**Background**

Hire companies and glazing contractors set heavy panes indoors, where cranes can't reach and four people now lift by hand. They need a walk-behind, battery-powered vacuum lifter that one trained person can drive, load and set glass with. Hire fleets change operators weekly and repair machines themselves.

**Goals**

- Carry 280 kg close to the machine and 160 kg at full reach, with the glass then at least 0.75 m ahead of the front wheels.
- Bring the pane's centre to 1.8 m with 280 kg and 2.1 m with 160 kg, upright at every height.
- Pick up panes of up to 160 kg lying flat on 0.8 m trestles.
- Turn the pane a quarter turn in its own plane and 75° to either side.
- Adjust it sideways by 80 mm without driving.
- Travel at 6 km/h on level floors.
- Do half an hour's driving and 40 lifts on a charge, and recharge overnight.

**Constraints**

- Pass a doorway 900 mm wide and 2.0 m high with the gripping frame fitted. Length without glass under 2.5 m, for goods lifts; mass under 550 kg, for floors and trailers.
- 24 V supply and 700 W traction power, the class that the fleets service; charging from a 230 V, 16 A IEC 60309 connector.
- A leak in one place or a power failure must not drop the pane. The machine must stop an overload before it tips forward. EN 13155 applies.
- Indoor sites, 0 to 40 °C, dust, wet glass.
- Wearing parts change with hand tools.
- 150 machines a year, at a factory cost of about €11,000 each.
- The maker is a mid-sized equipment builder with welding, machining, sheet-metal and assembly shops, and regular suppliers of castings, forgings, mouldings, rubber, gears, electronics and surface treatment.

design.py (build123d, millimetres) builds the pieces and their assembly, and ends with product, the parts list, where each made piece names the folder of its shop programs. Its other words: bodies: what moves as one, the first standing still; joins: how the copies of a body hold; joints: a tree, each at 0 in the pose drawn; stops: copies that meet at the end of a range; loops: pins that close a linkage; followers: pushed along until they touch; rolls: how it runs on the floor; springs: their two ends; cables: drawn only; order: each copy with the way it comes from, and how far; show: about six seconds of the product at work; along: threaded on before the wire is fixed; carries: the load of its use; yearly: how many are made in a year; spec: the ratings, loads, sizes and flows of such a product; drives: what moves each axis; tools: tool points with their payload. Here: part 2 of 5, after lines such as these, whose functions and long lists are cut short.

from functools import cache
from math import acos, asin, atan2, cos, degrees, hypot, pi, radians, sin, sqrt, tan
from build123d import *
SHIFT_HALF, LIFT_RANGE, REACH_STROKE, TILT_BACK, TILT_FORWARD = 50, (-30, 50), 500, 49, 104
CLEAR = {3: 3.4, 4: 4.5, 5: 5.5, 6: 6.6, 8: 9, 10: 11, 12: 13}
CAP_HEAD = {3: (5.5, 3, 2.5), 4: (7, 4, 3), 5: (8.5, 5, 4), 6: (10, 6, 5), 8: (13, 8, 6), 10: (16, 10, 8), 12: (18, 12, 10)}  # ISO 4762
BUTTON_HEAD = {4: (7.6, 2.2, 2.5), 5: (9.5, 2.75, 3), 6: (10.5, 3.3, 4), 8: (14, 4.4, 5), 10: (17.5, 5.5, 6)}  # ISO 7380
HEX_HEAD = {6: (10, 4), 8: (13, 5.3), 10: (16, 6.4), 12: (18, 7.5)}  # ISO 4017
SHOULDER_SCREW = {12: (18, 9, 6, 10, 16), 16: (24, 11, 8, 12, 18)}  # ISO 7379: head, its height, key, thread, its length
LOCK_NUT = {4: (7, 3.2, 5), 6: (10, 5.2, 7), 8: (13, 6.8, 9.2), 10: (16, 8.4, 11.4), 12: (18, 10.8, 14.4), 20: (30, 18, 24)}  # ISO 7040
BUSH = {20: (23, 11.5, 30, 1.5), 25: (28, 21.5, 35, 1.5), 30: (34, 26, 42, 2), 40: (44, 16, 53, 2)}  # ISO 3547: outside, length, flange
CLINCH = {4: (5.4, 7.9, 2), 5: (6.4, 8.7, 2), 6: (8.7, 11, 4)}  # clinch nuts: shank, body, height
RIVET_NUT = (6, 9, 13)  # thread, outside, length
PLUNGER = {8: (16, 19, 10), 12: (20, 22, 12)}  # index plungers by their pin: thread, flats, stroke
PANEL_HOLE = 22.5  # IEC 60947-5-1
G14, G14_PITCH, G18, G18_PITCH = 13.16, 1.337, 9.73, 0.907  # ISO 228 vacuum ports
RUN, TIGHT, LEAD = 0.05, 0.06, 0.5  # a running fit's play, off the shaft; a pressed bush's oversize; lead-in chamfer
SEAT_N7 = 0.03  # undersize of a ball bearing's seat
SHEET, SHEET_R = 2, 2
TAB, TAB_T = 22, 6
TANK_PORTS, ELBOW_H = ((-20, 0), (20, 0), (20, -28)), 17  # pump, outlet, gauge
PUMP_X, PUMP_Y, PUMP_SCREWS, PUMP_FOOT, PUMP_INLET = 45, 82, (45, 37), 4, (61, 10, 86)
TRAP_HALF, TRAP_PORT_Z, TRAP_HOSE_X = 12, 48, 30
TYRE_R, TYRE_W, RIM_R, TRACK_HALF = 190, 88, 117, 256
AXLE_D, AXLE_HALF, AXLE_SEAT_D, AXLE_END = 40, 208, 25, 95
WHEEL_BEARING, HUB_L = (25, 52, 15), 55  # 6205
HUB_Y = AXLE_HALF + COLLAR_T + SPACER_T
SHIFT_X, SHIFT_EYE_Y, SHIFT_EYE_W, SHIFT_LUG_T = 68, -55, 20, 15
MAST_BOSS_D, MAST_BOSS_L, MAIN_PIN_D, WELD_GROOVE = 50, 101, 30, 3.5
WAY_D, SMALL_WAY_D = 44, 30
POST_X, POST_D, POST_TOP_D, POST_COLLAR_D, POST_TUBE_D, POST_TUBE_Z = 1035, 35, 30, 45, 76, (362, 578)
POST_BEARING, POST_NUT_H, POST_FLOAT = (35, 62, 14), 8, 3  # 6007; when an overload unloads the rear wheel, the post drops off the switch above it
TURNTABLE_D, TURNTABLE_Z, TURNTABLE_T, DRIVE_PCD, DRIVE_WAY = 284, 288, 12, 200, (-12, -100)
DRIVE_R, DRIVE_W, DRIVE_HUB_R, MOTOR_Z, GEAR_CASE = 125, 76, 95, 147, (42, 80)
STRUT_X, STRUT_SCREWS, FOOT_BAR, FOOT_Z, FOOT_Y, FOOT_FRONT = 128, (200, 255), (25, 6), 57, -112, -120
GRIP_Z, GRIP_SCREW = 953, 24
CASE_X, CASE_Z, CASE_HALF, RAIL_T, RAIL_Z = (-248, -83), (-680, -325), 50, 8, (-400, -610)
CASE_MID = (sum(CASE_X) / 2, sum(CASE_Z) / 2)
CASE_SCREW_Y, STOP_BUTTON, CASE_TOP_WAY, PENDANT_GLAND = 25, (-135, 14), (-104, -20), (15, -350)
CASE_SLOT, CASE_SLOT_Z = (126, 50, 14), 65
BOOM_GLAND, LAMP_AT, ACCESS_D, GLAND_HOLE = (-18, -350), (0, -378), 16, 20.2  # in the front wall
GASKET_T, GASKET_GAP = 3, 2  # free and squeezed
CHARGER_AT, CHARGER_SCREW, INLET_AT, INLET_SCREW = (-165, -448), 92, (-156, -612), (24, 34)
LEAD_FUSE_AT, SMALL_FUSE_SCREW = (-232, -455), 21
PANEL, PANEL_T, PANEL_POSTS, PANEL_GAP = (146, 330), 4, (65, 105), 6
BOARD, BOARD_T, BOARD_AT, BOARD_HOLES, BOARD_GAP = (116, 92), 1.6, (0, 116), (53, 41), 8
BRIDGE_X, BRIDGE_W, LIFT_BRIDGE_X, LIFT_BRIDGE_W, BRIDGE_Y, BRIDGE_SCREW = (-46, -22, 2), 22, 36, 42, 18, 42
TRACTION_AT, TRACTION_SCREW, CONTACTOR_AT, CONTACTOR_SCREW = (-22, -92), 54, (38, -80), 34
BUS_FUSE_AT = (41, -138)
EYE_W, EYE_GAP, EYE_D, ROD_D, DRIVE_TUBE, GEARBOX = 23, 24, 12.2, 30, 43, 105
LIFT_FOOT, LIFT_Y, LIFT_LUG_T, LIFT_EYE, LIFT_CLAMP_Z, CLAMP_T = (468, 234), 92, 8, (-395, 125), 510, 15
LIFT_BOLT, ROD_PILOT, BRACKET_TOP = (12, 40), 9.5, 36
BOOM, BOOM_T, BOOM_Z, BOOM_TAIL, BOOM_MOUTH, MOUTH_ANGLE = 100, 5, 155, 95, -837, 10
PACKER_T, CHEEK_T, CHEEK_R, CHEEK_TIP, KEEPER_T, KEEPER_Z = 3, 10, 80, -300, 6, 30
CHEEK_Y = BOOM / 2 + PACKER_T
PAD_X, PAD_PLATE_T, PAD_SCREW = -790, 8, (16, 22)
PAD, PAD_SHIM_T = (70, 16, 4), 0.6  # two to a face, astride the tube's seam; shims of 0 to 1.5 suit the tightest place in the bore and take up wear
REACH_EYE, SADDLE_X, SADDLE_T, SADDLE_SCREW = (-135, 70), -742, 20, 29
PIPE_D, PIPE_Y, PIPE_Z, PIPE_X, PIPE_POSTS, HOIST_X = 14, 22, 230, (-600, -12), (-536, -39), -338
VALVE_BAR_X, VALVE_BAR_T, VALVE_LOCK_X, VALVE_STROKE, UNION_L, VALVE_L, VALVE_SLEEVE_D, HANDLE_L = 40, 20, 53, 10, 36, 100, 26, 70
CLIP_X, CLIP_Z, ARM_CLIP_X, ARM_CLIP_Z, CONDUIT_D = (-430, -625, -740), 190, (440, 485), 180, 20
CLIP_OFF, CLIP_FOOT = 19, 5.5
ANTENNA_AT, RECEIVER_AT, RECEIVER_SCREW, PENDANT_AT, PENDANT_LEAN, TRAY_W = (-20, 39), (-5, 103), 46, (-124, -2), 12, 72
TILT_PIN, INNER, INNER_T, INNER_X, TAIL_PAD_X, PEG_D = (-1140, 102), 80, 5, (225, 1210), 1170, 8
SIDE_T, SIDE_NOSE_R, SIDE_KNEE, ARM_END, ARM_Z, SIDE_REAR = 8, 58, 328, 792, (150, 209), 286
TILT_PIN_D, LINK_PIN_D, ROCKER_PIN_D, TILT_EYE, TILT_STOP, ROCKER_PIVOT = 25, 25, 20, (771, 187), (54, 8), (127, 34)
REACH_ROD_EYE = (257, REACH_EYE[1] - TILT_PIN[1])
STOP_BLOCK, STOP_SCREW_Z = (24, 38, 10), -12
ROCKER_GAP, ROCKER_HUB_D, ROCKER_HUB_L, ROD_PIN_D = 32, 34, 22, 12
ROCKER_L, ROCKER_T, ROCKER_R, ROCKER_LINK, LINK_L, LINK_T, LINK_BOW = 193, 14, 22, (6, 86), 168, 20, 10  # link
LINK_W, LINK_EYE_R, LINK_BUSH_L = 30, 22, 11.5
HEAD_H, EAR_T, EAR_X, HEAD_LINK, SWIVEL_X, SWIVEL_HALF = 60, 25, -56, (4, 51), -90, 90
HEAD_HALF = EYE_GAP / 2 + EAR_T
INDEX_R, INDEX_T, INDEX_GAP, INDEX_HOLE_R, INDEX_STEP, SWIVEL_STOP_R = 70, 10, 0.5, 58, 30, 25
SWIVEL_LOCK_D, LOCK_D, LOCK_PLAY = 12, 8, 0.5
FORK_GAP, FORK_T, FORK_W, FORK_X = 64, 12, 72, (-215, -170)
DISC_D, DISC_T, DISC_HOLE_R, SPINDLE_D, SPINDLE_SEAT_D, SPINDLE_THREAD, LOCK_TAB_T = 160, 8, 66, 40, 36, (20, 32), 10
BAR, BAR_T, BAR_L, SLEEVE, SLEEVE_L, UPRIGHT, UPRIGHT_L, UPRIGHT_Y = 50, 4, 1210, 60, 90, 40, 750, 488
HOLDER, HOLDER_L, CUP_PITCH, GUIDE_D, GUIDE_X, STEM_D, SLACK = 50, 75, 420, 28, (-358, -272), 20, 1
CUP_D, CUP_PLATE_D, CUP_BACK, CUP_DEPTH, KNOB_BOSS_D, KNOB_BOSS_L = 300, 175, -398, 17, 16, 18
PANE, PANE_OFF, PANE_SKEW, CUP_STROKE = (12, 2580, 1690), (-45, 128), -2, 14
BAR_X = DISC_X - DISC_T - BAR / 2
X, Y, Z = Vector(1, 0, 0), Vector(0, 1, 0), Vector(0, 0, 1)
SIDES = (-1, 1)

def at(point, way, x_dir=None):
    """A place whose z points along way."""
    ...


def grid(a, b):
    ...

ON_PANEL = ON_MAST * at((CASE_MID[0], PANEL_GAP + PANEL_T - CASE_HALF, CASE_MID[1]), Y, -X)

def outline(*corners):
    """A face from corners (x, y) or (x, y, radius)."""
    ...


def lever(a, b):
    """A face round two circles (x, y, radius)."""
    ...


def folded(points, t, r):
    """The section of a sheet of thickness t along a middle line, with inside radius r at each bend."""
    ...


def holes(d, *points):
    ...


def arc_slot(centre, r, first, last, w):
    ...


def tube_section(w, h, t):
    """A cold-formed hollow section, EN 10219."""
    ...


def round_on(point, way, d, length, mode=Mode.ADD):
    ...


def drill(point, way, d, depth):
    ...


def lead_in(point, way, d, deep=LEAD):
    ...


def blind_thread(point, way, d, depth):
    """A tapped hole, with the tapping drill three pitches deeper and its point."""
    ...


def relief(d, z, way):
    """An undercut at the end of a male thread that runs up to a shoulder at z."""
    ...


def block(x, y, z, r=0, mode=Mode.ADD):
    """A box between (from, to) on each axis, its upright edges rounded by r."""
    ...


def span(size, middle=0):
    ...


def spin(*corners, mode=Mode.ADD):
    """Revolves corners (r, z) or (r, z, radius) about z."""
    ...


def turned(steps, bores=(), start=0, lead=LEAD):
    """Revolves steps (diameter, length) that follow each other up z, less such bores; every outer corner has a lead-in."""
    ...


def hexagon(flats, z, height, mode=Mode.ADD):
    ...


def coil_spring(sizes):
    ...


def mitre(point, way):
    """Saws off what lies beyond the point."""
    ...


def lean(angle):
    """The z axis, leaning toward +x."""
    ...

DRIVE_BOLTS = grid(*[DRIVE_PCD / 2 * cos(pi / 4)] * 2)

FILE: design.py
# Control box: built with its back wall on z = 0, x toward the machine's front, y up the mast
CASE_W, CASE_L, CASE_DEPTH = CASE_X[1] - CASE_X[0], CASE_Z[1] - CASE_Z[0], 2 * CASE_HALF
ON_CASE = ON_PANEL * Pos(0, 0, -PANEL_GAP - PANEL_T)
CASE_TABS = [(i * (CASE_W / 2 - SHEET - TAB / 2), j * (CASE_L / 2 - SHEET - TAB / 2)) for i in SIDES for j in (-1, 0, 1)]


def in_case(x, y, z):
    """A point given along the mast, in the control box's own axes."""
    return Vector(CASE_MID[0] - x, z - CASE_MID[1], y + CASE_HALF)


CASE_NUTS = [*(in_case(x, -CASE_HALF, z + s * screw) for (x, z), screw in ((CHARGER_AT, CHARGER_SCREW), (LEAD_FUSE_AT, SMALL_FUSE_SCREW)) for s in SIDES),
             *(in_case(INLET_AT[0] + x, -CASE_HALF, INLET_AT[1] + z) for x, z in grid(*INLET_SCREW))]


def make_control_box():
    a, b, edge = CASE_W / 2 - SHEET / 2, CASE_L / 2 - SHEET / 2, SHEET + SHEET_R
    trough = lambda half: folded([(-half, CASE_DEPTH), (-half, SHEET / 2), (half, SHEET / 2), (half, CASE_DEPTH)], SHEET, SHEET_R)
    with BuildPart() as part:
        extrude(Plane.XZ * trough(a), CASE_L / 2 - edge, both=True)
        extrude(Plane.YZ * trough(b), CASE_W / 2 - edge, both=True)
        for s in SIDES:
            block(span(SHEET, s * a), span(CASE_L - 2 * SHEET - 0.5), (edge + 2, CASE_DEPTH))
            block(span(CASE_W - 2 * SHEET - 0.5), span(SHEET, s * b), (edge + 2, CASE_DEPTH))
        for s in SIDES:
            for z in RAIL_Z:
                drill(in_case(CASE_X[1], s * CASE_SCREW_Y, z), X, CLEAR[6], SHEET)
                drill(in_case(CASE_X[0], s * CASE_SCREW_Y, z), -X, ACCESS_D, SHEET)  # for the driver
        for point in CASE_NUTS:
            drill(point, Z, CLINCH[4][0], SHEET)
        for x, y in grid(*PANEL_POSTS):
            drill((x, y, 0), Z, 7.1, SHEET)
        drill(in_case(*STOP_BUTTON, CASE_Z[1]), -Y, PANEL_HOLE, SHEET)
        drill(in_case(*CASE_TOP_WAY, CASE_Z[1]), -Y, GLAND_HOLE, SHEET)
        for place, d in ((PENDANT_GLAND, 16.2), (BOOM_GLAND, GLAND_HOLE), (LAMP_AT, PANEL_HOLE)):
            drill(in_case(CASE_X[0], *place), -X, d, SHEET)
        with BuildSketch(Plane.XZ.offset(CASE_L / 2)):
            with Locations((0, CASE_SLOT_Z)):
                RectangleRounded(*CASE_SLOT)
        extrude(amount=-SHEET, mode=Mode.SUBTRACT)
    return part.part


def make_case_lid():
    with BuildPart() as part:
        with BuildSketch():
            RectangleRounded(CASE_W, CASE_L, 3)
            holes(CLEAR[6], *CASE_TABS)
        extrude(amount=SHEET)
    return part.part


def make_lid_gasket():
    with BuildPart() as part:
        with BuildSketch():
            RectangleRounded(CASE_W, CASE_L, 3)
            RectangleRounded(CASE_W - 2 * (SHEET + TAB), CASE_L - 2 * (SHEET + TAB), 6, mode=Mode.SUBTRACT)
            holes(CLEAR[6], *CASE_TABS)
        extrude(amount=GASKET_T)
    return part.part


def make_canopy():
    with BuildPart() as part:
        extrude(Plane.YZ * folded([(CASE_HALF + 4, SHEET / 2), (-CASE_HALF - 58, SHEET / 2), (-CASE_HALF - 58, -24)], SHEET, SHEET_R), CASE_W / 2, both=True)
        drill((STOP_BUTTON[0] - CASE_MID[0], STOP_BUTTON[1], 0), Z, PANEL_HOLE, SHEET)
        drill((CASE_TOP_WAY[0] - CASE_MID[0], CASE_TOP_WAY[1], 0), Z, GLAND_HOLE, SHEET)
    return part.part


BRIDGES = [(x, BRIDGE_Y) for x in (*BRIDGE_X, LIFT_BRIDGE_X)]  # tilt, telescope, side shift, lift
PANEL_SCREWS = [(x, y + s * offset) for (x, y), offset in [*((b, BRIDGE_SCREW) for b in BRIDGES), (TRACTION_AT, TRACTION_SCREW), (CONTACTOR_AT, CONTACTOR_SCREW)] for s in SIDES]
PANEL_SCREWS += [(BUS_FUSE_AT[0] + s * SMALL_FUSE_SCREW, BUS_FUSE_AT[1]) for s in SIDES]
BOARD_POSTS = [(BOARD_AT[0] + x, BOARD_AT[1] + y) for x, y in grid(*BOARD_HOLES)]


def make_panel():
    a, b = PANEL[0] / 2, PANEL[1] / 2
    corner = [(a - 18, 13, 2), (a, 13, 2), (a, b - 16, 2), (a - 18, b - 16, 2), (a - 18, b, 2)]  # notches pass the lid's tabs
    with BuildPart() as part:
        with BuildSketch():
            add(outline(*((i * x, j * y, r) for i, j in ((1, 1), (-1, 1), (-1, -1), (1, -1)) for x, y, r in corner[::i * j])))
            holes(CLEAR[4], *grid(*PANEL_POSTS))
            holes(4, *PANEL_SCREWS)
            holes(4.2, *BOARD_POSTS)
        extrude(amount=-PANEL_T)
    return part.part


def make_relay_board():
    with BuildPart() as part:
        with BuildSketch():
            Rectangle(*BOARD)
            holes(3.2, *grid(*BOARD_HOLES))
        extrude(amount=BOARD_T)
    return part.part


# Lift
CLAMP_SCREWS = (-LIFT_Y + 33, LIFT_Y - 33, -LIFT_Y - 33, LIFT_Y + 33)


def lift_clamp(hole):
    """One half of the clamp that keeps the two lift actuators parallel; the halves stand 1 apart."""
    half = DRIVE_TUBE / 2
    with BuildPart() as part:
        with BuildSketch():
            left = [(0.5, -LIFT_Y - 42, 2), (20, -LIFT_Y - 42, 3), (20, -LIFT_Y - 25, 1), (half + 9, -LIFT_Y - 25, 8), (half + 9, -LIFT_Y + 25, 8), (20, -LIFT_Y + 25, 1)]
            add(outline(*left, *((x, -y, r) for x, y, r in left[::-1])))
            with Locations((0, -LIFT_Y), (0, LIFT_Y)):
                RectangleRounded(DRIVE_TUBE, DRIVE_TUBE, 10, mode=Mode.SUBTRACT)
        extrude(amount=CLAMP_T)
        for y in CLAMP_SCREWS:
            drill((20, y, CLAMP_T / 2), -X, hole, 20)
    return part.part


def make_front_clamp():
    return lift_clamp(CLEAR[6])


def make_rear_clamp():
    return lift_clamp(6)


# Outer boom
def make_outer_boom():
    with BuildPart() as part:
        with BuildSketch(Plane.YZ.offset(BOOM_TAIL)):
            tube_section(BOOM, BOOM, BOOM_T)
        extrude(amount=BOOM_MOUTH - BOOM_TAIL - BOOM)
        mitre((BOOM_MOUTH, 0, 0), lean(MOUTH_ANGLE - 90))
        for way, side in ((Z, Y), (-Z, Y), (Y, Z), (-Y, Z)):
            mouth = X * PAD_X + way * BOOM / 2
            for along, aside in grid(*PAD_SCREW):
                drill(mouth + X * along + side * aside, -way, 8, BOOM_T)
        for s in SIDES:
            drill((SADDLE_X, s * SADDLE_SCREW, -BOOM / 2), Z, 5, BOOM_T)
        for x in CLIP_X:
            drill((x, -BOOM / 2, CLIP_Z - CLIP_OFF - BOOM_Z), Y, 5, BOOM_T)
        drill((*ANTENNA_AT, BOOM / 2), -Z, 5, BOOM_T)
    return part.part


def make_boom_cap():
    with BuildPart() as part:
        with BuildSketch():
            RectangleRounded(BOOM - 2, BOOM - 2, 7)
            holes(8, (0, -35))  # drain
        extrude(amount=5)
    return part.part


def make_packer():
    with BuildPart() as part:
        with BuildSketch():
            add(outline((-235, BOOM_Z - 40, 5), (CHEEK_R - 6, BOOM_Z - 40, 5), (CHEEK_R - 6, BOOM_Z - 4, 10), (-275, BOOM_Z - 4, 5)))
        extrude(amount=PACKER_T)
    return part.part


def cheek():
    slope = atan2(BOOM_Z, -CHEEK_TIP) + asin(CHEEK_R / hypot(CHEEK_TIP, BOOM_Z))
    add(outline((CHEEK_TIP, BOOM_Z, 14), (CHEEK_R, BOOM_Z - (CHEEK_R - CHEEK_TIP) * tan(slope), CHEEK_R), (CHEEK_R, BOOM_Z, 20)))
    holes(MAIN_PIN_D, (0, 0))
    holes(8, (0, KEEPER_Z))
    holes(EYE_D, REACH_EYE)


def make_left_cheek():
    with BuildPart() as part:
        with BuildSketch():
            cheek()
        extrude(amount=CHEEK_T)
    return part.part


def make_right_cheek():
    with BuildPart() as part:
        with BuildSketch():
            cheek()
            holes(5, *((RECEIVER_AT[0] + s * RECEIVER_SCREW, RECEIVER_AT[1]) for s in SIDES))
        extrude(amount=CHEEK_T)
    return part.part


def eye_boss(length, d=25, bore=EYE_D):
    with BuildPart() as part:
        turned([(d, length)], [(bore, length)])
    return part.part


def make_cheek_boss():
    return eye_boss(CHEEK_Y - EYE_GAP / 2)


def make_side_boss():
    return eye_boss(INNER / 2 - EYE_GAP / 2)


def make_rod_boss():
    length, d = LIFT_Y - EYE_GAP / 2 - BOOM / 2, LIFT_BOLT[0]
    with BuildPart() as part:
        turned([(30, length)])
        drill((0, 0, 0), Z, SHOULDER_SCREW[d][3], length)
        drill((0, 0, length), -Z, d, ROD_PILOT)  # bears the bolt's shoulder
        lead_in((0, 0, length), -Z, d)
    return part.part


def make_rod_bracket():
    leg, top = LIFT_Y + EYE_GAP / 2 + 3, BRACKET_TOP
    with BuildPart() as part:
        extrude(Plane.YZ * folded([(BOOM / 2, top), (leg, top), (leg, -20)], 6, 9), 20, both=True)
        extrude(Plane.XZ * outline((-20, -20, 20), (20, -20, 20), (20, 2 * top), (-20, 2 * top)), 2 * leg, dir=Y, mode=Mode.INTERSECT)
        drill((0, leg - 3, 0), Y, LIFT_BOLT[0], 6)
    return part.part


def make_rod_gusset():  # joins the boss to the bracket, so that both carry the bolt
    near, far, top = LIFT_Y - EYE_GAP / 2, LIFT_Y + EYE_GAP / 2, BRACKET_TOP - 3
    with BuildPart() as part:
        extrude(outline((BOOM / 2, 15), (near - 3, 15), (near, 17), (far, 17), (far, top, 9), (BOOM / 2, top)), 4, both=True)
    return part.part


def plain_pin(d, length, thread, depth):
    """A pivot pin, a little shorter than its fork, so that the screws in its ends clamp it."""
    with BuildPart() as part:
        turned([(d - RUN, length - 0.4)], start=0.2 - length / 2, lead=1)
        for s in SIDES:
            blind_thread((0, 0, s * (length / 2 - 0.2)), -s * Z, thread, depth)
    return part.part


def make_main_pin():
    return plain_pin(MAIN_PIN_D, 2 * (CHEEK_Y + CHEEK_T), 12, 24)


def make_keeper():
    with BuildPart() as part:
        with BuildSketch():
            add(lever((0, 0, 24), (0, KEEPER_Z, 14)))
            holes(CLEAR[12], (0, 0))
            holes(CLEAR[8], (0, KEEPER_Z))
        extrude(amount=KEEPER_T)
    return part.part


def pad(t, hole):
    with BuildPart() as part:
        with BuildSketch():
            RectangleRounded(*PAD[:2], 3)
            holes(hole, *((s * PAD_SCREW[0], 0) for s in SIDES))
        extrude(amount=t)
    return part.part


def make_mouth_pad():  # the tips of two pad screws peg it
    return pad(PAD[2], PEG_D + 0.2)


def make_pad_shim():
    return pad(PAD_SHIM_T, PEG_D + 0.5)


def make_pad_plate():
    with BuildPart() as part:
        with BuildSketch():
            RectangleRounded(52, 84, 5)
            holes(CLEAR[8], *grid(*PAD_SCREW))
        extrude(amount=PAD_PLATE_T)
    return part.part


SADDLE_LOW = DRIVE_TUBE / 2 + 7


def make_saddle():
    top, half, wide = BOOM_Z - BOOM / 2 - REACH_EYE[1], DRIVE_TUBE / 2 + 0.2, SADDLE_SCREW + 8
    with BuildPart() as part:
        extrude(outline((-wide, top), (-wide, -SADDLE_LOW, 2), (wide, -SADDLE_LOW, 2), (wide, top), (half, top), (half, -half, 10), (-half, -half, 10), (-half, top)), SADDLE_T)
        for s in SIDES:
            drill((s * SADDLE_SCREW, -SADDLE_LOW, SADDLE_T / 2), Y, CLEAR[5], top + SADDLE_LOW)
    return part.part


PIPE_UP = PIPE_Z - BOOM_Z - BOOM / 2


def make_pipe_post():
    with BuildPart() as part:
        with BuildSketch():
            add(outline((-38, -PIPE_UP), (38, -PIPE_UP), (38, 15, 12), (-38, 15, 12)))
            holes(PIPE_D + 0.4, (-PIPE_Y, 0), (PIPE_Y, 0))
        extrude(amount=8)
    return part.part


def make_hoist_eye():
    with BuildPart() as part:
        with BuildSketch():
            add(outline((-41, -PIPE_UP), (41, -PIPE_UP), (41, 76, 41), (-41, 76, 41)))
            holes(PIPE_D + 0.4, (-PIPE_Y, 0), (PIPE_Y, 0))
            holes(44, (0, 38))
        extrude(amount=12)
    return part.part


def make_vacuum_pipe():
    with BuildPart() as part:
        with BuildSketch():
            Circle(PIPE_D / 2)
            holes(PIPE_D - 4, (0, 0))
        extrude(amount=PIPE_X[1] - PIPE_X[0])
    return part.part


def make_valve_bar():
    with BuildPart() as part:
        with BuildSketch():
            add(outline((-48, -20, 6), (48, -20, 6), (48, 20, 6), (14, 20, 3), (14, 29, 5), (-14, 29, 5), (-14, 20, 3), (-48, 20, 6)))
            holes(VALVE_SLEEVE_D, (-PIPE_Y, 0), (PIPE_Y, 0))
            holes(10.2, (0, 16))
        extrude(amount=VALVE_BAR_T)
        drill((-48, 0, VALVE_LOCK_X - VALVE_BAR_X), X, LOCK_D + 1, 14)  # while the valves are open, the lock's pin rides on the edge ahead of this hole
        for s in SIDES:
            drill((s * PIPE_Y, 20, VALVE_BAR_T / 2), -Y, 6, 10)  # set screws
    return part.part


def make_valve_handle():
    with BuildPart() as part:
        turned([(10, VALVE_BAR_T + HANDLE_L), (6, 10)], start=-VALVE_BAR_T)
        relief(6, HANDLE_L, 1)
    return part.part


def make_lock_plate():
    with BuildPart() as part:
        with BuildSketch():
            add(outline((-20, -58, 6), (20, -58, 6), (20, 18, 16), (-20, 18, 16)))
            holes(PLUNGER[LOCK_D][0], (0, 0))
        extrude(amount=LOCK_TAB_T)
    return part.part


def make_pendant_tray():
    a, b, edge = 101, TRAY_W / 2 - SHEET / 2, SHEET / 2 + SHEET_R
    with BuildPart() as part:
        extrude(Plane.YZ * folded([(-b, 34), (-b, SHEET / 2), (b, SHEET / 2), (b, 16)], SHEET, SHEET_R), a - edge - 4, both=True)
        extrude(Plane.XZ * folded([(-a, 12), (-a, SHEET / 2), (a, SHEET / 2), (a, 12)], SHEET, SHEET_R), b - edge - 4, both=True)
    return part.part


# Inner boom and tilt linkage
def make_inner_boom():
    with BuildPart() as part:
        with BuildSketch(Plane.YZ.offset(INNER_X[1])):
            tube_section(INNER, INNER, INNER_T)
        extrude(amount=INNER_X[0] - INNER_X[1] - INNER)
        mitre((INNER_X[0], 0, 0), lean(-45))
        for way, side in ((Z, Y), (-Z, Y), (Y, Z), (-Y, Z)):
            for along, aside in grid(*PAD_SCREW):
                drill(X * (TAIL_PAD_X + along) + side * aside + way * INNER / 2, -way, PEG_D, INNER_T)
    return part.part


def make_tail_pad():  # pressed onto two pegs
    return pad(PAD[2], PEG_D - 0.1)


def side_plate():
    r, (eye_x, eye_z) = SIDE_NOSE_R, REACH_ROD_EYE
    slope = atan2(ARM_Z[1], SIDE_KNEE) - asin(r / hypot(SIDE_KNEE, ARM_Z[1]))
    add(outline((-r / tan(slope / 2), -r, r), (SIDE_REAR - 6, -r, 18), (SIDE_REAR + 6, ARM_Z[0], 28), (ARM_END, ARM_Z[0], 12), (ARM_END, ARM_Z[1], 12), (SIDE_KNEE, ARM_Z[1], 40)))
    holes(TILT_PIN_D, (0, 0))
    holes(ROCKER_PIN_D, ROCKER_PIVOT)
    holes(EYE_D, TILT_EYE, (eye_x, eye_z))
    holes(8, TILT_STOP)


def make_left_side_plate():
    with BuildPart() as part:
        with BuildSketch():
            side_plate()
            holes(5, *((x, ARM_CLIP_Z - CLIP_OFF) for x in ARM_CLIP_X))
        extrude(amount=SIDE_T)
    return part.part


def make_right_side_plate():
    with BuildPart() as part:
        with BuildSketch():
            side_plate()
        extrude(amount=SIDE_T)
    return part.part


def make_stop_block():
    w, h, t = STOP_BLOCK
    with BuildPart() as part:
        with BuildSketch():
            RectangleRounded(w, h, 3)
            holes(CLEAR[8], (0, 0))
        extrude(amount=t / 2, both=True)
        drill((w / 2, STOP_SCREW_Z, 0), -X, 5, w)
    return part.part


def make_tilt_pin():
    return plain_pin(TILT_PIN_D, INNER + 2 * SIDE_T, 12, 24)


def make_rocker_pin():
    return plain_pin(ROCKER_PIN_D, INNER + 2 * SIDE_T, 8, 20)


def make_swivel_pin():
    return plain_pin(TILT_PIN_D, FORK_GAP + 2 * FORK_T, 12, 24)


def make_link_pin():
    return plain_pin(LINK_PIN_D, ROCKER_GAP + 2 * ROCKER_T, 10, 16)


def make_head_pin():
    with BuildPart() as part:
        turned([(LINK_PIN_D - RUN, 2 * HEAD_HALF)], start=-HEAD_HALF, lead=1)
    return part.part


def make_rocker_plate():
    with BuildPart() as part:
        with BuildSketch():
            with Locations((0, ROCKER_L / 2)):
                SlotCenterToCenter(ROCKER_L, 2 * ROCKER_R, rotation=90)
            Circle(ROCKER_R + 5)
            with Locations(ROCKER_LINK):
                Circle(ROCKER_R)
            holes(ROCKER_HUB_D + 0.4, (0, 0))
            holes(LINK_PIN_D, ROCKER_LINK)
            holes(ROD_PIN_D, (0, ROCKER_L))
        extrude(amount=ROCKER_T)
        drill((0, ROCKER_L + ROCKER_R, ROCKER_T / 2), -Y, 6, ROCKER_R)  # set screw
    return part.part


def make_rocker_hub():
    return eye_boss(ROCKER_HUB_L, ROCKER_HUB_D, BUSH[ROCKER_PIN_D][0])


def make_rocker_web():
    with BuildPart() as part:
        with BuildSketch():
            Rectangle(ROCKER_GAP, 36)
        extrude(amount=8)
    return part.part


def make_link():
    with BuildPart() as part:
        with BuildSketch():
            SlotArc(Edge.make_three_point_arc((0, 0), (LINK_L / 2, LINK_BOW), (LINK_L, 0)), LINK_W)
            with Locations((0, 0), (LINK_L, 0)):
                Circle(LINK_EYE_R)
            holes(BUSH[LINK_PIN_D][0], (0, 0), (LINK_L, 0))
        extrude(amount=LINK_T / 2, both=True)
    return part.part


# Head, swivel and rotation
def make_head_ear():
    r = HEAD_H / 2
    with BuildPart() as part:
        with BuildSketch():
            add(lever((0, 0, r), (*HEAD_LINK, LINK_EYE_R - 1)))
            Rectangle(-EAR_X, HEAD_H, align=(Align.MAX, Align.CENTER))
            holes(BUSH[TILT_PIN_D][0], (0, 0))
            holes(LINK_PIN_D, HEAD_LINK)
        extrude(amount=EAR_T)
        drill((HEAD_LINK[0], HEAD_LINK[1] + LINK_EYE_R, EAR_T / 2), -Y, 6, 14)  # set screw
    return part.part


def make_swivel_block():
    rear, r, seat = EAR_X - SWIVEL_X, HEAD_HALF, BUSH[TILT_PIN_D][0]
    with BuildPart() as part:
        extrude(outline((rear, r), (-r, r, r), (-r, -r, r), (rear, -r)), HEAD_H / 2, both=True)
        drill((0, 0, HEAD_H / 2), -Z, seat, HEAD_H)
        for s in SIDES:
            lead_in((0, 0, s * HEAD_H / 2), -s * Z, seat)
        blind_thread((SWIVEL_STOP_R, 0, -HEAD_H / 2), Z, 8, 15)  # stop screw
    return part.part


def make_index_plate():
    r = HEAD_HALF
    with BuildPart() as part:
        with BuildSketch():
            add(outline((18, -INDEX_R, 4), (18, -r), (-r, -r, r), (-r, r, r), (18, r), (18, INDEX_R, 4), (-INDEX_R, INDEX_R, INDEX_R), (-INDEX_R, -INDEX_R, INDEX_R)))
            with PolarLocations(INDEX_HOLE_R, 2 * SWIVEL_HALF // INDEX_STEP + 1, 180 - SWIVEL_HALF, 2 * SWIVEL_HALF, endpoint=True):
                Circle((SWIVEL_LOCK_D + LOCK_PLAY) / 2, mode=Mode.SUBTRACT)
        extrude(amount=INDEX_T)
    return part.part


def fork_plate():
    r, front = FORK_W / 2, FORK_X[0] - SWIVEL_X
    add(outline((front, -r), (r, -r, r), (r, r, r), (front, r)))
    holes(TILT_PIN_D, (0, 0))


def make_upper_fork_plate():
    with BuildPart() as part:
        with BuildSketch():
            fork_plate()
            holes(PLUNGER[SWIVEL_LOCK_D][0], (-INDEX_HOLE_R, 0))
        extrude(amount=FORK_T)
    return part.part


def make_lower_fork_plate():
    with BuildPart() as part:
        with BuildSketch():
            fork_plate()
            arc_slot((0, 0), SWIVEL_STOP_R, -SWIVEL_HALF, SWIVEL_HALF, CAP_HEAD[8][0] + 0.5)  # limits the swivel, on the side that the pin doesn't press
        extrude(amount=FORK_T)
    return part.part


def make_fork_block():
    length, seat = FORK_X[1] - FORK_X[0], BUSH[SPINDLE_D][0]
    with BuildPart() as part:
        block(span(FORK_W), span(FORK_GAP), (0, length))
        drill((0, 0, 0), Z, seat, length)
        lead_in((0, 0, 0), Z, seat)
        lead_in((0, 0, length), -Z, seat)
    return part.part


def make_lock_tab():
    root = DISC_HOLE_R - FORK_GAP / 2 - FORK_T
    with BuildPart() as part:
        with BuildSketch():
            add(outline((-24, root), (-17, -17, 14), (17, -17, 14), (24, root)))
            holes(PLUNGER[LOCK_D][0], (0, 0))
        extrude(amount=LOCK_TAB_T)
    return part.part


SPINDLE_SHOULDER = FORK_X[1] + BUSH[SPINDLE_D][3] + 0.3


def make_spindle():
    with BuildPart() as part:
        turned([(SPINDLE_SEAT_D, BAR), (SPINDLE_D - RUN, SPINDLE_SHOULDER - BAR_X - BAR / 2), SPINDLE_THREAD], lead=1)
    return part.part


def make_spindle_washer():
    with BuildPart() as part:
        with BuildSketch():
            Circle(BUSH[SPINDLE_D][2] / 2)
            holes(SPINDLE_THREAD[0] + 1, (0, 0))
        extrude(amount=6)
    return part.part


def make_rotation_disc():
    with BuildPart() as part:
        with BuildSketch():
            Circle(DISC_D / 2)
            holes(SPINDLE_D + 0.2, (0, 0))
            with PolarLocations(DISC_HOLE_R, 8):
                Circle((LOCK_D + LOCK_PLAY) / 2, mode=Mode.SUBTRACT)
        extrude(amount=DISC_T)
    return part.part


# Yoke
END_SCREW = 30


def make_crossbar():
    with BuildPart() as part:
        with BuildSketch():
            tube_section(BAR, BAR, BAR_T)
        extrude(amount=BAR_L / 2, both=True)
        drill((-BAR / 2, 0, 0), X, SPINDLE_SEAT_D + 0.2, BAR)
        for s in SIDES:
            drill((BAR / 2, 0, s * (BAR_L / 2 - END_SCREW)), -X, RIVET_NUT[1], BAR_T)
    return part.part


def make_upright():
    with BuildPart() as part:
        with BuildSketch():
            tube_section(UPRIGHT, UPRIGHT, 3)
        extrude(amount=UPRIGHT_L / 2, both=True)
        for s in SIDES:
            drill((UPRIGHT / 2, 0, s * (UPRIGHT_L / 2 - END_SCREW / 1.5)), -X, RIVET_NUT[1], 3)
    return part.part


def sleeve(size, length):
    with BuildPart() as part:
        with BuildSketch():
            tube_section(size, size, 4)
        extrude(amount=length / 2, both=True)
        drill((0, 0, 0), X + Y, KNOB_BOSS_D + 0.2, size)
    return part.part


def make_bar_sleeve():
    return sleeve(SLEEVE, SLEEVE_L)


def make_holder_sleeve():
    return sleeve(HOLDER, HOLDER_L)


def corner_of(size, t):
    """How far the corner of a square tube lies from the middle of the sleeve that it is pressed into."""
    return (size / 2 - 2 * t - SLACK) * sqrt(2) + 2 * t


def make_knob_boss():
    return eye_boss(KNOB_BOSS_L, KNOB_BOSS_D, 10)


def make_stem_guide():
    return eye_boss(GUIDE_X[1] - GUIDE_X[0], GUIDE_D, STEM_D)


STEM_L, STEM_COLLAR, STEM_NOSE, STEM_TAIL, STEM_THREAD = GUIDE_X[1] - CUP_BACK, GUIDE_X[0] - CUP_BACK - CUP_STROKE, 13, 16, 16


def make_cup_stem():
    with BuildPart() as part:
        turned([(STEM_THREAD, STEM_NOSE), (STEM_D + 3, STEM_COLLAR), (STEM_D - 2 * RUN, STEM_L - STEM_COLLAR), (STEM_THREAD, STEM_TAIL)],
               [(8, STEM_NOSE + STEM_L + STEM_TAIL - 12), (8.8, 3), (G18, 9)], -STEM_NOSE, 0.4)
    return part.part


CUP_SPRING = {"wire": 2.5, "outer": 29, "active_coils": 4, "free_length": 50, "fitted_length": GUIDE_X[0] - CUP_BACK}


def make_cup_spring():
    return coil_spring(CUP_SPRING)


# Standard parts
def shank(d, length):
    spin((0, 0), (0, -length), (d / 2 - 0.5, -length), (d / 2, 0.5 - length), (d / 2, 0))


def hex_prism(flats, z, height):
    """A hexagon with its corners chamfered."""
    r, c = flats / 2, flats * 0.06
    hexagon(flats, z, height)
    spin((r, z + height), (r + 2 * c, z + height - 1.5 * c), (r + 3 * c, z + height - 1.5 * c), (r + 3 * c, z + height), mode=Mode.SUBTRACT)


@cache
def make_cap_screw(d, length):
    wide, high, key = CAP_HEAD[d]
    with BuildPart() as part:
        spin((0, 0), (wide / 2, 0), (wide / 2, high, d / 10), (0, high))
        hexagon(key, high / 2, high, Mode.SUBTRACT)
        shank(d, length)
    return part.part


def make_shoulder_screw(d, length):
    wide, high, key, thread, tail = SHOULDER_SCREW[d]
    with BuildPart() as part:
        spin((0, 0), (wide / 2, 0), (wide / 2, high, 1), (0, high))
        hexagon(key, high / 2, high, Mode.SUBTRACT)
        round_on((0, 0, 0), -Z, d - RUN, length)
        shank(thread, length + tail)
    return part.part


@cache
def make_button_screw(d, length):
    wide, high, key = BUTTON_HEAD[d]
    with BuildPart() as part:
        spin((0, 0), (wide / 2, 0), (wide / 2, high, high * 0.8), (0, high))
        hexagon(key, high / 3, high, Mode.SUBTRACT)
        shank(d, length)
    return part.part


@cache
def make_hex_screw(d, length):
    with BuildPart() as part:
        hex_prism(HEX_HEAD[d][0], 0, HEX_HEAD[d][1])
        shank(d, length)
    return part.part


def make_set_screw(d, length):
    with BuildPart() as part:
        shank(d, length)
        if length < 5 * d:
            hexagon(d / 2, -d / 2, d, Mode.SUBTRACT)
    return part.part


def make_dowel(d, length):
    with BuildPart() as part:
        turned([(d, length)], start=-length / 2, lead=1)
    return part.part


def make_peg():
    with BuildPart() as part:
        turned([(PEG_D, PEG_D)], lead=0.8)
    return part.part


def make_stud(d, length):
    with BuildPart() as part:
        spin((0, 0), (d / 2, 0), (d / 2, length - 0.5), (d / 2 - 0.5, length), (0, length))
    return part.part


@cache
def make_lock_nut(d):
    flats, high, whole = LOCK_NUT[d]
    with BuildPart() as part:
        hex_prism(flats, 0, high)
        spin((0, high), (flats * 0.47, high), (flats * 0.4, whole), (0, whole))
        drill((0, 0, 0), Z, d, whole)
    return part.part


def make_thin_nut(d, flats, high):
    with BuildPart() as part:
        hex_prism(flats, 0, high)
        drill((0, 0, 0), Z, d, high)
    return part.part


@cache
def make_ring(bore, outside, high):
    with BuildPart() as part:
        with BuildSketch():
            Circle(outside / 2)
            holes(bore, (0, 0))
        extrude(amount=high)
    return part.part


def make_clinch_nut(d):
    neck, body, high = CLINCH[d]
    with BuildPart() as part:
        spin((d / 2, -0.9), (neck / 2, -0.9), (neck / 2, 0), (body / 2, 0), (body / 2, high), (d / 2, high))
    return part.part


@cache
def make_bush(d, short=None):
    """A flanged plain bearing; the flange stands on z = 0."""
    seat, length, flange, t = BUSH[d]
    outside, length = seat + TIGHT, short or length
    with BuildPart() as part:
        spin((d / 2, t - length), (outside / 2 - LEAD, t - length), (outside / 2, t - length + LEAD), (outside / 2, 0), (flange / 2, 0), (flange / 2, t), (d / 2 + 1, t), (d / 2, t - 1))
    return part.part


def make_post_bearing(inner):
    bore, outside, high = POST_BEARING
    race = [(45, 4), (52, high - 8), (45, 4)]
    with BuildPart() as part:
        if inner:
            turned(race, [(bore, high)], lead=0.3)
        else:
            turned([(outside, high)], [(45.1, 3.95), (52.1, high - 7.9), (45.1, 3.95)], lead=0.3)
    return part.part


def make_wheel_nut():  # DIN 917 M24 x 2
    with BuildPart() as part:
        hex_prism(36, 0, 34)
        drill((0, 0, 0), Z, 24, 26)
    return part.part


def make_post_nut():  # DIN 981 KM 7; two are locked against each other
    with BuildPart() as part:
        spin((POST_D / 2, 0), (22, 0), (26, 2), (26, POST_NUT_H), (POST_D / 2, POST_NUT_H))
        with PolarLocations(26, 4):
            Box(4, 5, 20, mode=Mode.SUBTRACT)
    return part.part


def make_star_knob(d, length, wide):
    """The stud's tip is the origin."""
    with BuildPart() as part:
        with BuildSketch(Plane.XY.offset(length + wide / 5)):
            Circle(wide * 0.39)
            with PolarLocations(wide * 0.34, 5):
                Circle(wide * 0.16)
        extrude(amount=wide / 3.5)
        spin((0, 0), (d / 2 - 1, 0), (d / 2, 1), (d / 2, length), (d, length), (d, length + wide / 5), (0, length + wide / 5))
    return part.part


def make_ball_knob():  # DIN 319
    with BuildPart() as part:
        with Locations((0, 0, 8)):
            Sphere(10)
        mitre((0, 0, 0), -Z)
        drill((0, 0, 0), Z, 6, 10)
    return part.part


def make_tube_plug(size, t):
    with BuildPart() as part:
        block(span(size), span(size), (0, 4), 2 * t)
        block(span(size - 2 * t), span(size - 2 * t), (-12, 0), t)
        block(span(size - 2 * t - 4), span(size - 2 * t - 4), (-12, 0), t / 2, Mode.SUBTRACT)
    return part.part


def make_grommet(hole, t):
    with BuildPart() as part:
        r = hole / 2
        spin((r - 3, 2), (r + 2, 2), (r + 2, 0), (r, 0), (r, -t), (r + 0.5, -t), (r - 0.5, -t - 2), (r - 3, -t - 2))
    return part.part


def make_blanking_plug(hole, t):
    with BuildPart() as part:
        r = hole / 2
        spin((0, 2), (r + 2, 2), (r + 2, 0), (r, 0), (r, -t), (r + 0.5, -t), (r - 0.5, -t - 2), (r - 3, -t - 2), (r - 3, 0), (0, 0))
    return part.part


def make_slot_grommet():
    w, h, r = CASE_SLOT
    with BuildPart() as part:
        for lip, z in ((2, (0, 2)), (0, (-SHEET, 0)), (0.5, (-SHEET - 1.5, -SHEET))):
            block(span(w + 2 * lip), span(h + 2 * lip), z, r + lip)
        block(span(w - 4), span(h - 4), (-2 * SHEET, 2), r - 2, Mode.SUBTRACT)
    return part.part


def make_gland():
    with BuildPart() as part:
        hexagon(19, 0, 3.5)
        spin((0, -8), (8, -8), (8, 7), (10.6, 7), (10.6, 25, 4), (0, 25))
        drill((0, 0, -8), Z, 9, 33)
    return part.part


def make_large_gland(bore, mouth):
    with BuildPart() as part:
        hexagon(24, 0, 4)
        spin((0, -10), (10, -10), (10, 4), (12, 4), (12, 8), (13, 8), (13, 30, 2), (0, 30))
        drill((0, 0, -10), Z, bore, 40)
        drill((0, 0, 8), Z, mouth, 22)
    return part.part


def make_conduit_clip():
    """The conduit runs along x; the screw stands at the origin."""
    with BuildPart() as part:
        block(span(18), (-7, CLIP_OFF), (0, CLIP_FOOT))
        round_on((-9, CLIP_OFF, CLIP_OFF), X, CONDUIT_D + 6, 18)
        block(span(18), span(14, CLIP_OFF), (0, 10))
        drill((-9, CLIP_OFF, CLIP_OFF), X, CONDUIT_D + 1, 18)
        drill((0, 0, 0), Z, CLEAR[5], CLIP_FOOT)
    return part.part


def make_plunger_body(d, t):
    """Screwed up to its hexagon into a plate of thickness t whose face is z = 0."""
    thread, flats, stroke = PLUNGER[d]
    with BuildPart() as part:
        hex_prism(flats, 0, 7)
        spin((0, -t), (thread / 2, -t), (thread / 2, 0), (thread / 2 - 1, 0), (thread / 2 - 1, 14), (0, 14))
        drill((0, 0, -t), Z, d + 0.1, t + 14)
    return part.part


def make_plunger_pin(d, t, knob):
    with BuildPart() as part:
        r, tip = d / 2, -t - PLUNGER[d][2] + 1
        spin((0, tip), (r - 1, tip), (r, tip + 1), (r, 14), (knob / 3, 14), (knob / 3, 19), (knob / 2, 21), (knob / 2, 28, 4), (0, 28))
    return part.part


# Wheels and drive unit
def make_rim():
    mid, r = TRACK_HALF - HUB_Y, RIM_R
    seat, width = WHEEL_BEARING[1] - SEAT_N7, WHEEL_BEARING[2]
    with BuildPart() as part:
        spin((seat / 2, 0), (30, 0), (30, mid - 4), (88, mid - 4), (88, mid - 16, 4), (99, mid - 20, 4), (99, mid - 38, 6), (r, mid - 38), (r, mid - 35), (102, mid - 35), (102, mid - 17), (91, mid - 13),
             (91, mid + 13), (102, mid + 17), (102, mid + 35), (r, mid + 35), (r, mid + 42), (r - 3, mid + 42), (r - 3, mid + 38), (99, mid + 38, 6), (99, mid + 20, 4), (88, mid + 16, 4), (88, mid - 1, 3),
             (76, mid - 1, 6), (64, mid + 10, 10), (44, mid + 10, 10), (34, mid + 2), (30, mid + 2), (30, HUB_L), (seat / 2, HUB_L), (seat / 2, HUB_L - width), (23, HUB_L - width), (23, width), (seat / 2, width))
        spin((38, mid - 5), (72, mid - 5), (62, mid + 7, 8), (46, mid + 7, 8), mode=Mode.SUBTRACT)
    return part.part


def make_tyre():
    mid, half = TRACK_HALF - HUB_Y, TYRE_W / 2
    with BuildPart() as part:
        side = [(102, 35), (RIM_R + 1, 35), (RIM_R + 16, half, 20), (TYRE_R, half, 26)]
        spin(*((c[0], mid - c[1], *c[2:]) for c in side), *((c[0], mid + c[1], *c[2:]) for c in side[::-1]))
    return part.part


def make_drive_housing():
    near, far = GEAR_CASE
    with BuildPart() as part:
        case = outline((-105, DRIVE_R - 98, 95), (STRUT_X - 20, DRIVE_R - 98, 95), (STRUT_X - 20, 175), (STRUT_X, 185), (STRUT_X, TURNTABLE_Z), (-85, TURNTABLE_Z), (-105, 200, 80))
        extrude(Plane.XZ.offset(-far) * case, far - near)
        round_on((0, 0, TURNTABLE_Z - 20), Z, DRIVE_PCD + 30, 20)
        block((STRUT_X - 10, STRUT_X), (-near, near), (DRIVE_R + 60, TURNTABLE_Z))
        block((STRUT_X - 30, STRUT_X), (-near, near), (TURNTABLE_Z - 20, TURNTABLE_Z))
        round_on((0, -near, DRIVE_R), Y, 2 * DRIVE_HUB_R, 2 * near)
        round_on((0, far, DRIVE_R), Y, 150, 8)
        round_on((0, far, DRIVE_R), Y, 22, 14)
        motor = outline((0, near), (108, near), (108, 70, 5), (98, 70), (98, 64), (90, 64), (90, 92, 6), (76, 92), (76, 100, 3), (61, 100), (61, 136, 6), (0, 136))
        add(Pos(0, 0, MOTOR_Z) * Rot(90, 0, 0) * Solid.revolve(Plane.XZ * motor, 360, Axis.Z))
        for a in (30, 150, 270):
            round_on((46 * cos(radians(a)), -136, MOTOR_Z + 46 * sin(radians(a))), -Y, 9, 3)
        block(span(36, DRIVE_WAY[0]), (-112, -88), (MOTOR_Z + 55, MOTOR_Z + 84))  # terminal box
        drill((*DRIVE_WAY, TURNTABLE_Z), -Z, SMALL_WAY_D + 6, 20)
        for x, y in DRIVE_BOLTS:
            drill((x, y, TURNTABLE_Z), -Z, 10, 20)
        for z in STRUT_SCREWS:
            drill((STRUT_X, (near + far) / 2, z), -X, 8, 18)
    return part.part


def make_drive_wheel():
    with BuildPart() as part:
        spin((DRIVE_HUB_R + 0.05, -GEAR_CASE[0] + 0.2), (DRIVE_HUB_R + 8, -GEAR_CASE[0] + 0.2), (DRIVE_HUB_R + 8, -DRIVE_W / 2), (DRIVE_R, -DRIVE_W / 2, 10),
             (DRIVE_R, DRIVE_W / 2, 10), (DRIVE_HUB_R + 8, DRIVE_W / 2), (DRIVE_HUB_R + 8, GEAR_CASE[0] - 0.2), (DRIVE_HUB_R + 0.05, GEAR_CASE[0] - 0.2))
    return part.part


# Tiller head, from the tiller's end: x, half width, low, high, corner radius
GRIP_ROWS = [(0, 33, -42, 44, 10), (40, 44, -38, 56, 18), (100, 58, -34, 68, 24), (165, 62, -28, 76, 26), (208, 60, -24, 74, 24), (234, 54, -20, 68, 20)]
BELLY_ROWS = [(234, 54, -20, 68, 20), (247, 53, -13, 70, 20), (259, 48, 6, 70, 20), (265, 40, 26, 66, 16)]
THUMB, BELLY_STEM, HORN = (186, 64, 40), (234, 0, 24), (92, -58, 30)


def row_face(x, half, low, high, r):
    return Plane.YZ.offset(x) * outline((-half, low, r), (half, low, r), (half, high, r), (-half, high, r))


def retainer(point, way, mode=Mode.ADD):
    """The stem and flat foot that keep a key in its housing."""
    round_on(point, way, 6, 12, mode)
    add(at(Vector(point) + way * 12, way) * Box(12, 8, 3, mode=Mode.PRIVATE), mode=mode)


@cache
def make_tiller_head():
    with BuildPart() as part:
        loft([row_face(*row) for row in GRIP_ROWS])
        for s in SIDES:
            rail = Edge.make_spline([(28, s * 15, 0), (45, s * 105, 2), (92, s * 172, 4), (150, s * 182, 8), (184, s * 135, 33), (THUMB[0], s * 95, THUMB[2])], [s * Y, -s * Y])
            add(Solid.sweep(Face(Wire.make_circle(17, Plane(rail @ 0, z_dir=s * Y))), Wire([rail])))
            round_on((THUMB[0], s * 96, THUMB[2]), -s * Y, 32, 60)
            for y in (THUMB[1] - 12, THUMB[1] + 20):
                round_on((THUMB[0], s * y, THUMB[2]), s * Y, 38, 12)
            block(span(6, THUMB[0]), sorted((s * THUMB[1], s * (THUMB[1] + 20))), (THUMB[2], THUMB[2] + 19))
            drill((0, 0, s * GRIP_SCREW), X, 8, 18)
        drill((0, 0, 0), X, 12, 20)
        retainer(BELLY_STEM, -X, Mode.SUBTRACT)
        retainer(HORN, Y, Mode.SUBTRACT)
    return part.part


def make_throttle():
    with BuildPart() as part:
        with BuildSketch():
            add(outline((-30, -6, 6), (-10, -22, 10), (12, -22), (12, -44, 6), (40, -44, 8), (32, 0, 20), (44, 32, 10), (-18, 32, 16)))
            holes(32, (0, 0))
            Rectangle(6, 19, align=(Align.CENTER, Align.MIN), mode=Mode.SUBTRACT)
        extrude(amount=10, both=True)
    return part.part


def make_belly_button():
    with BuildPart() as part:
        loft([row_face(*row) for row in BELLY_ROWS])
        retainer(BELLY_STEM, -X)
    return part.part


def make_horn_key():
    with BuildPart() as part:
        with Locations(HORN):
            Box(36, 12, 14, rotation=(0, 35, 0))
        fillet(part.edges(), 4)
        add(make_tiller_head(), mode=Mode.SUBTRACT)
        retainer(HORN, Y)
    return part.part


# Linear actuators: the rear eye at the origin, the rod along z, the motor toward +x
def eye_end(way):
    """A flat eye at the origin, whose neck runs 25 along way."""
    round_on((0, -EYE_W / 2, 0), Y, ROD_D - 2, EYE_W)
    block(span(ROD_D - 2), span(EYE_W), sorted((0, 25 * way)))
    drill((0, -EYE_W / 2, 0), Y, EYE_D - 0.1, EYE_W)


@cache
def make_actuator_housing():
    with BuildPart() as part:
        block((-34, 110), span(70), (25, GEARBOX), 20)
        fillet(part.edges().group_by(Axis.Z)[0], 12)
        chamfer(part.edges().group_by(Axis.Z)[-1], 1)
        block((DRIVE_TUBE / 2 + 2, 110), span(70), (GEARBOX, 250), 20)
        fillet(part.edges().group_by(Axis.Z)[-1], 8)
        block((DRIVE_TUBE / 2, 40), span(30), (236, 254), 3)
        round_on((68, 0, 250), Z, 26, 12)  # plug
        round_on((68, 0, 262), Z, 14, 16)
        for x in (-12, 88):  # cover screws
            for s in SIDES:
                round_on((x, s * 28, 52), s * Y, 9, 8)
        eye_end(1)
    return part.part


def make_actuator_tube(sizes):
    with BuildPart() as part:
        block(span(DRIVE_TUBE), span(DRIVE_TUBE), (GEARBOX, sizes[2] - 8), 10)
        drill((0, 0, GEARBOX), Z, 37, sizes[2])
    return part.part


def make_actuator_wiper(sizes):
    with BuildPart() as part:
        block(span(DRIVE_TUBE + 2), span(DRIVE_TUBE + 2), (sizes[2] - 8, sizes[2]), 11)
        drill((0, 0, GEARBOX), Z, ROD_D + 0.1, sizes[2])
    return part.part


def make_actuator_rod(sizes):
    """The front eye is the origin; the spindle nut at the other end runs between gearbox and wiper."""
    shut, stroke, end = sizes
    with BuildPart() as part:
        round_on((0, 0, GEARBOX - shut), Z, 36.9, end - 8 - GEARBOX - stroke)
        round_on((0, 0, GEARBOX - shut), Z, ROD_D, shut - GEARBOX - 24)
        eye_end(-1)
    return part.part


SHIFT_SHUT, SHIFT_TUBE = AXLE_HALF - SHIFT_HALF - SHIFT_EYE_Y, 205


def make_shift_case():
    with BuildPart() as part:
        block((-20, 66), span(44), (22, 160), 14)
        round_on((0, 0, 160), Z, 32, SHIFT_TUBE - 160)
        round_on((0, -SHIFT_EYE_W / 2, 0), Y, 26, SHIFT_EYE_W)
        block(span(26), span(SHIFT_EYE_W), (0, 22))
        round_on((46, 0, 10), Z, 14, 12)
        drill((0, -SHIFT_EYE_W / 2, 0), Y, EYE_D, SHIFT_EYE_W)
        drill((0, 0, 40), Z, 26, SHIFT_TUBE - 48)
        drill((0, 0, 40), Z, 20.1, SHIFT_TUBE)
    return part.part


def make_shift_rod():
    with BuildPart() as part:
        round_on((0, 0, 40 - SHIFT_SHUT), Z, 25.9, SHIFT_TUBE - 48 - 2 * SHIFT_HALF)
        round_on((0, 0, 40 - SHIFT_SHUT), Z, 20, SHIFT_SHUT - 40)
        drill((0, 0, 0), -Z, 10, 20)
    return part.part


# Vacuum parts
def port():
    """A G1/4 nipple below z = 0, with its hexagon."""
    hexagon(17, 0, 5)
    round_on((0, 0, -8), Z, G14, 8)


def hose_tail():
    """A barbed tail for hose 8, behind the nipple."""
    spin((2.1, -8), (3.5, -8), (3.5, -20), (4, -20), (3, -26), (2.1, -26))


def make_elbow(bulkhead=False):
    with BuildPart() as part:
        port()
        round_on((0, 0, 5), Z, 16, ELBOW_H + 3)
        round_on((0, 0, ELBOW_H), X, 13, 28)
        drill((0, 0, -6 if bulkhead else -8), Z, 8.2, ELBOW_H + 9)
        drill((0, 0, ELBOW_H), X, 8.2, 28)
        if bulkhead:
            hose_tail()
            drill((0, 0, -8), Z, 4.2, 2)
    return part.part


def make_drain_plug():
    with BuildPart() as part:
        port()
    return part.part


def make_water_trap():  # its bowl hangs toward +x
    with BuildPart() as part:
        port()
        block(span(2 * TRAP_HALF), span(28), (5, TRAP_PORT_Z + 12), 3)
        round_on((TRAP_HALF, 0, 22), X, 28, 50)
        round_on((TRAP_HALF, 0, TRAP_PORT_Z), X, 13, TRAP_HOSE_X - TRAP_HALF)
        drill((0, 0, -8), Z, 8, TRAP_PORT_Z + 8)
        drill((-TRAP_HALF, 0, TRAP_PORT_Z), X, 8.2, TRAP_HALF + TRAP_HOSE_X)
        drill((-TRAP_HALF, 0, TRAP_PORT_Z), X, G14, 9)
    return part.part


def make_vacuum_switch():
    with BuildPart() as part:
        port()
        round_on((0, 0, 5), Z, 24, 28)
        drill((0, 0, -8), Z, 4, 12)
    return part.part


def make_gauge():
    with BuildPart() as part:
        port()
        round_on((0, 0, 5), Z, 15, 9)
        with Locations((0, 0, 12)):
            Sphere(7)
        way = lean(50)
        round_on((0, 0, 12), way, 12, 22)
        round_on(Z * 12 + way * 20, way, 40, 24)
        round_on(Z * 12 + way * 42, way, 43, 5)
        drill(Z * 12 + way * 47, -way, 37, 1.5)
        drill((0, 0, -8), Z, 4.2, 12)
        hose_tail()
    return part.part


def make_pump():
    with BuildPart() as part:
        block(span(108), span(90), (0, 3), 8)
        block((0, 60), span(58), (3, 75), 6)
        block((-1, 61), span(60), (75, 97), 10)
        round_on((-95, 0, 38), X, 58, 95)
        drill(PUMP_INLET, -X, G14, 9)
        round_on((61, -14, 86), X, 14, 18)  # silencer
        for x, y in grid(*PUMP_SCREWS):
            round_on((x, y, 0), -Z, 14, PUMP_FOOT)
            drill((x, y, 3), -Z, CLEAR[5], 3 + PUMP_FOOT)
    return part.part


def make_coupling():
    """Quick coupling on the end of a 14 mm pipe, which lies below z = 0."""
    with BuildPart() as part:
        hex_prism(22, -12, 18)
        spin((0, 6), (9, 6), (9, 12), (12, 12), (12, 36), (10, 38), (6, 38), (6, 56), (0, 56))
        drill((0, 0, -12), Z, PIPE_D, 12)
        drill((0, 0, 0), Z, 8, 56)
    return part.part


SLEEVE_Z = VALVE_BAR_X - PIPE_X[1] - 3


def make_valve_union():
    """On the end of a 14 mm pipe, which lies below z = 0."""
    with BuildPart() as part:
        hex_prism(22, -12, 14)
        block(span(18), span(22), (2, UNION_L - 14), 3)
        hex_prism(22, UNION_L - 14, 14)
        drill((0, 0, -12), Z, PIPE_D, 12)
        drill((0, 0, 0), Z, 8, UNION_L)
        drill((0, 0, UNION_L), -Z, G14, 9)
    return part.part


def make_grip_switch():  # on the union's inner side, where it senses the cups' own vacuum
    with BuildPart() as part:
        block(span(18), (-21, -11), (-4, UNION_L - 6), 1)
    return part.part


def make_slide_valve():
    with BuildPart() as part:
        hexagon(19, UNION_L, SLEEVE_Z - 5 - UNION_L)
        spin((0, UNION_L - 8), (G14 / 2, UNION_L - 8), (G14 / 2, SLEEVE_Z - 5), (11, SLEEVE_Z - 5), (11, SLEEVE_Z), (9, SLEEVE_Z),
             (9, SLEEVE_Z + 30 + VALVE_STROKE), (11, SLEEVE_Z + 30 + VALVE_STROKE), (11, VALVE_L), (0, VALVE_L))
        drill((0, 0, 0), Z, 8, VALVE_L)
        drill((0, 0, VALVE_L), -Z, G14, 9)
    return part.part


def make_valve_sleeve():
    with BuildPart() as part:
        turned([(VALVE_SLEEVE_D - RUN, 30)], [(18.1, 30)], SLEEVE_Z)
    return part.part


def make_tail_elbow():
    with BuildPart() as part:
        port()
        path = Wire([Edge.make_line((0, 0, 5), (0, 0, 18)), Edge.make_three_point_arc((0, 0, 18), (22 - 22 * cos(pi / 4), 0, 18 + 22 * sin(pi / 4)), (22, 0, 40)), Edge.make_line((22, 0, 40), (36, 0, 40))])
        add(Solid.sweep(Face(Wire.make_circle(5.5, Plane.XY.offset(5))), path))
        round_on((34, 0, 40), X, 16, 28)
        drill((0, 0, -8), Z, 8, 12)
    return part.part


def make_hose_nipple():
    with BuildPart() as part:
        hexagon(13, 0, 5)
        spin((0, -7), (G18 / 2, -7), (G18 / 2, 5), (6.5, 5), (6.5, 22), (0, 22))
        drill((0, 0, -7), Z, 6, 29)
    return part.part


def make_hose_branch():
    with BuildPart() as part:
        round_on((-30, 0, 0), X, 15, 60)
        round_on((8, 0, 0), lean(-50), 14, 36)
        drill((-30, 0, 0), X, 10.4, 60)
        drill((8, 0, 0), lean(-50), 10.2, 36)
    return part.part
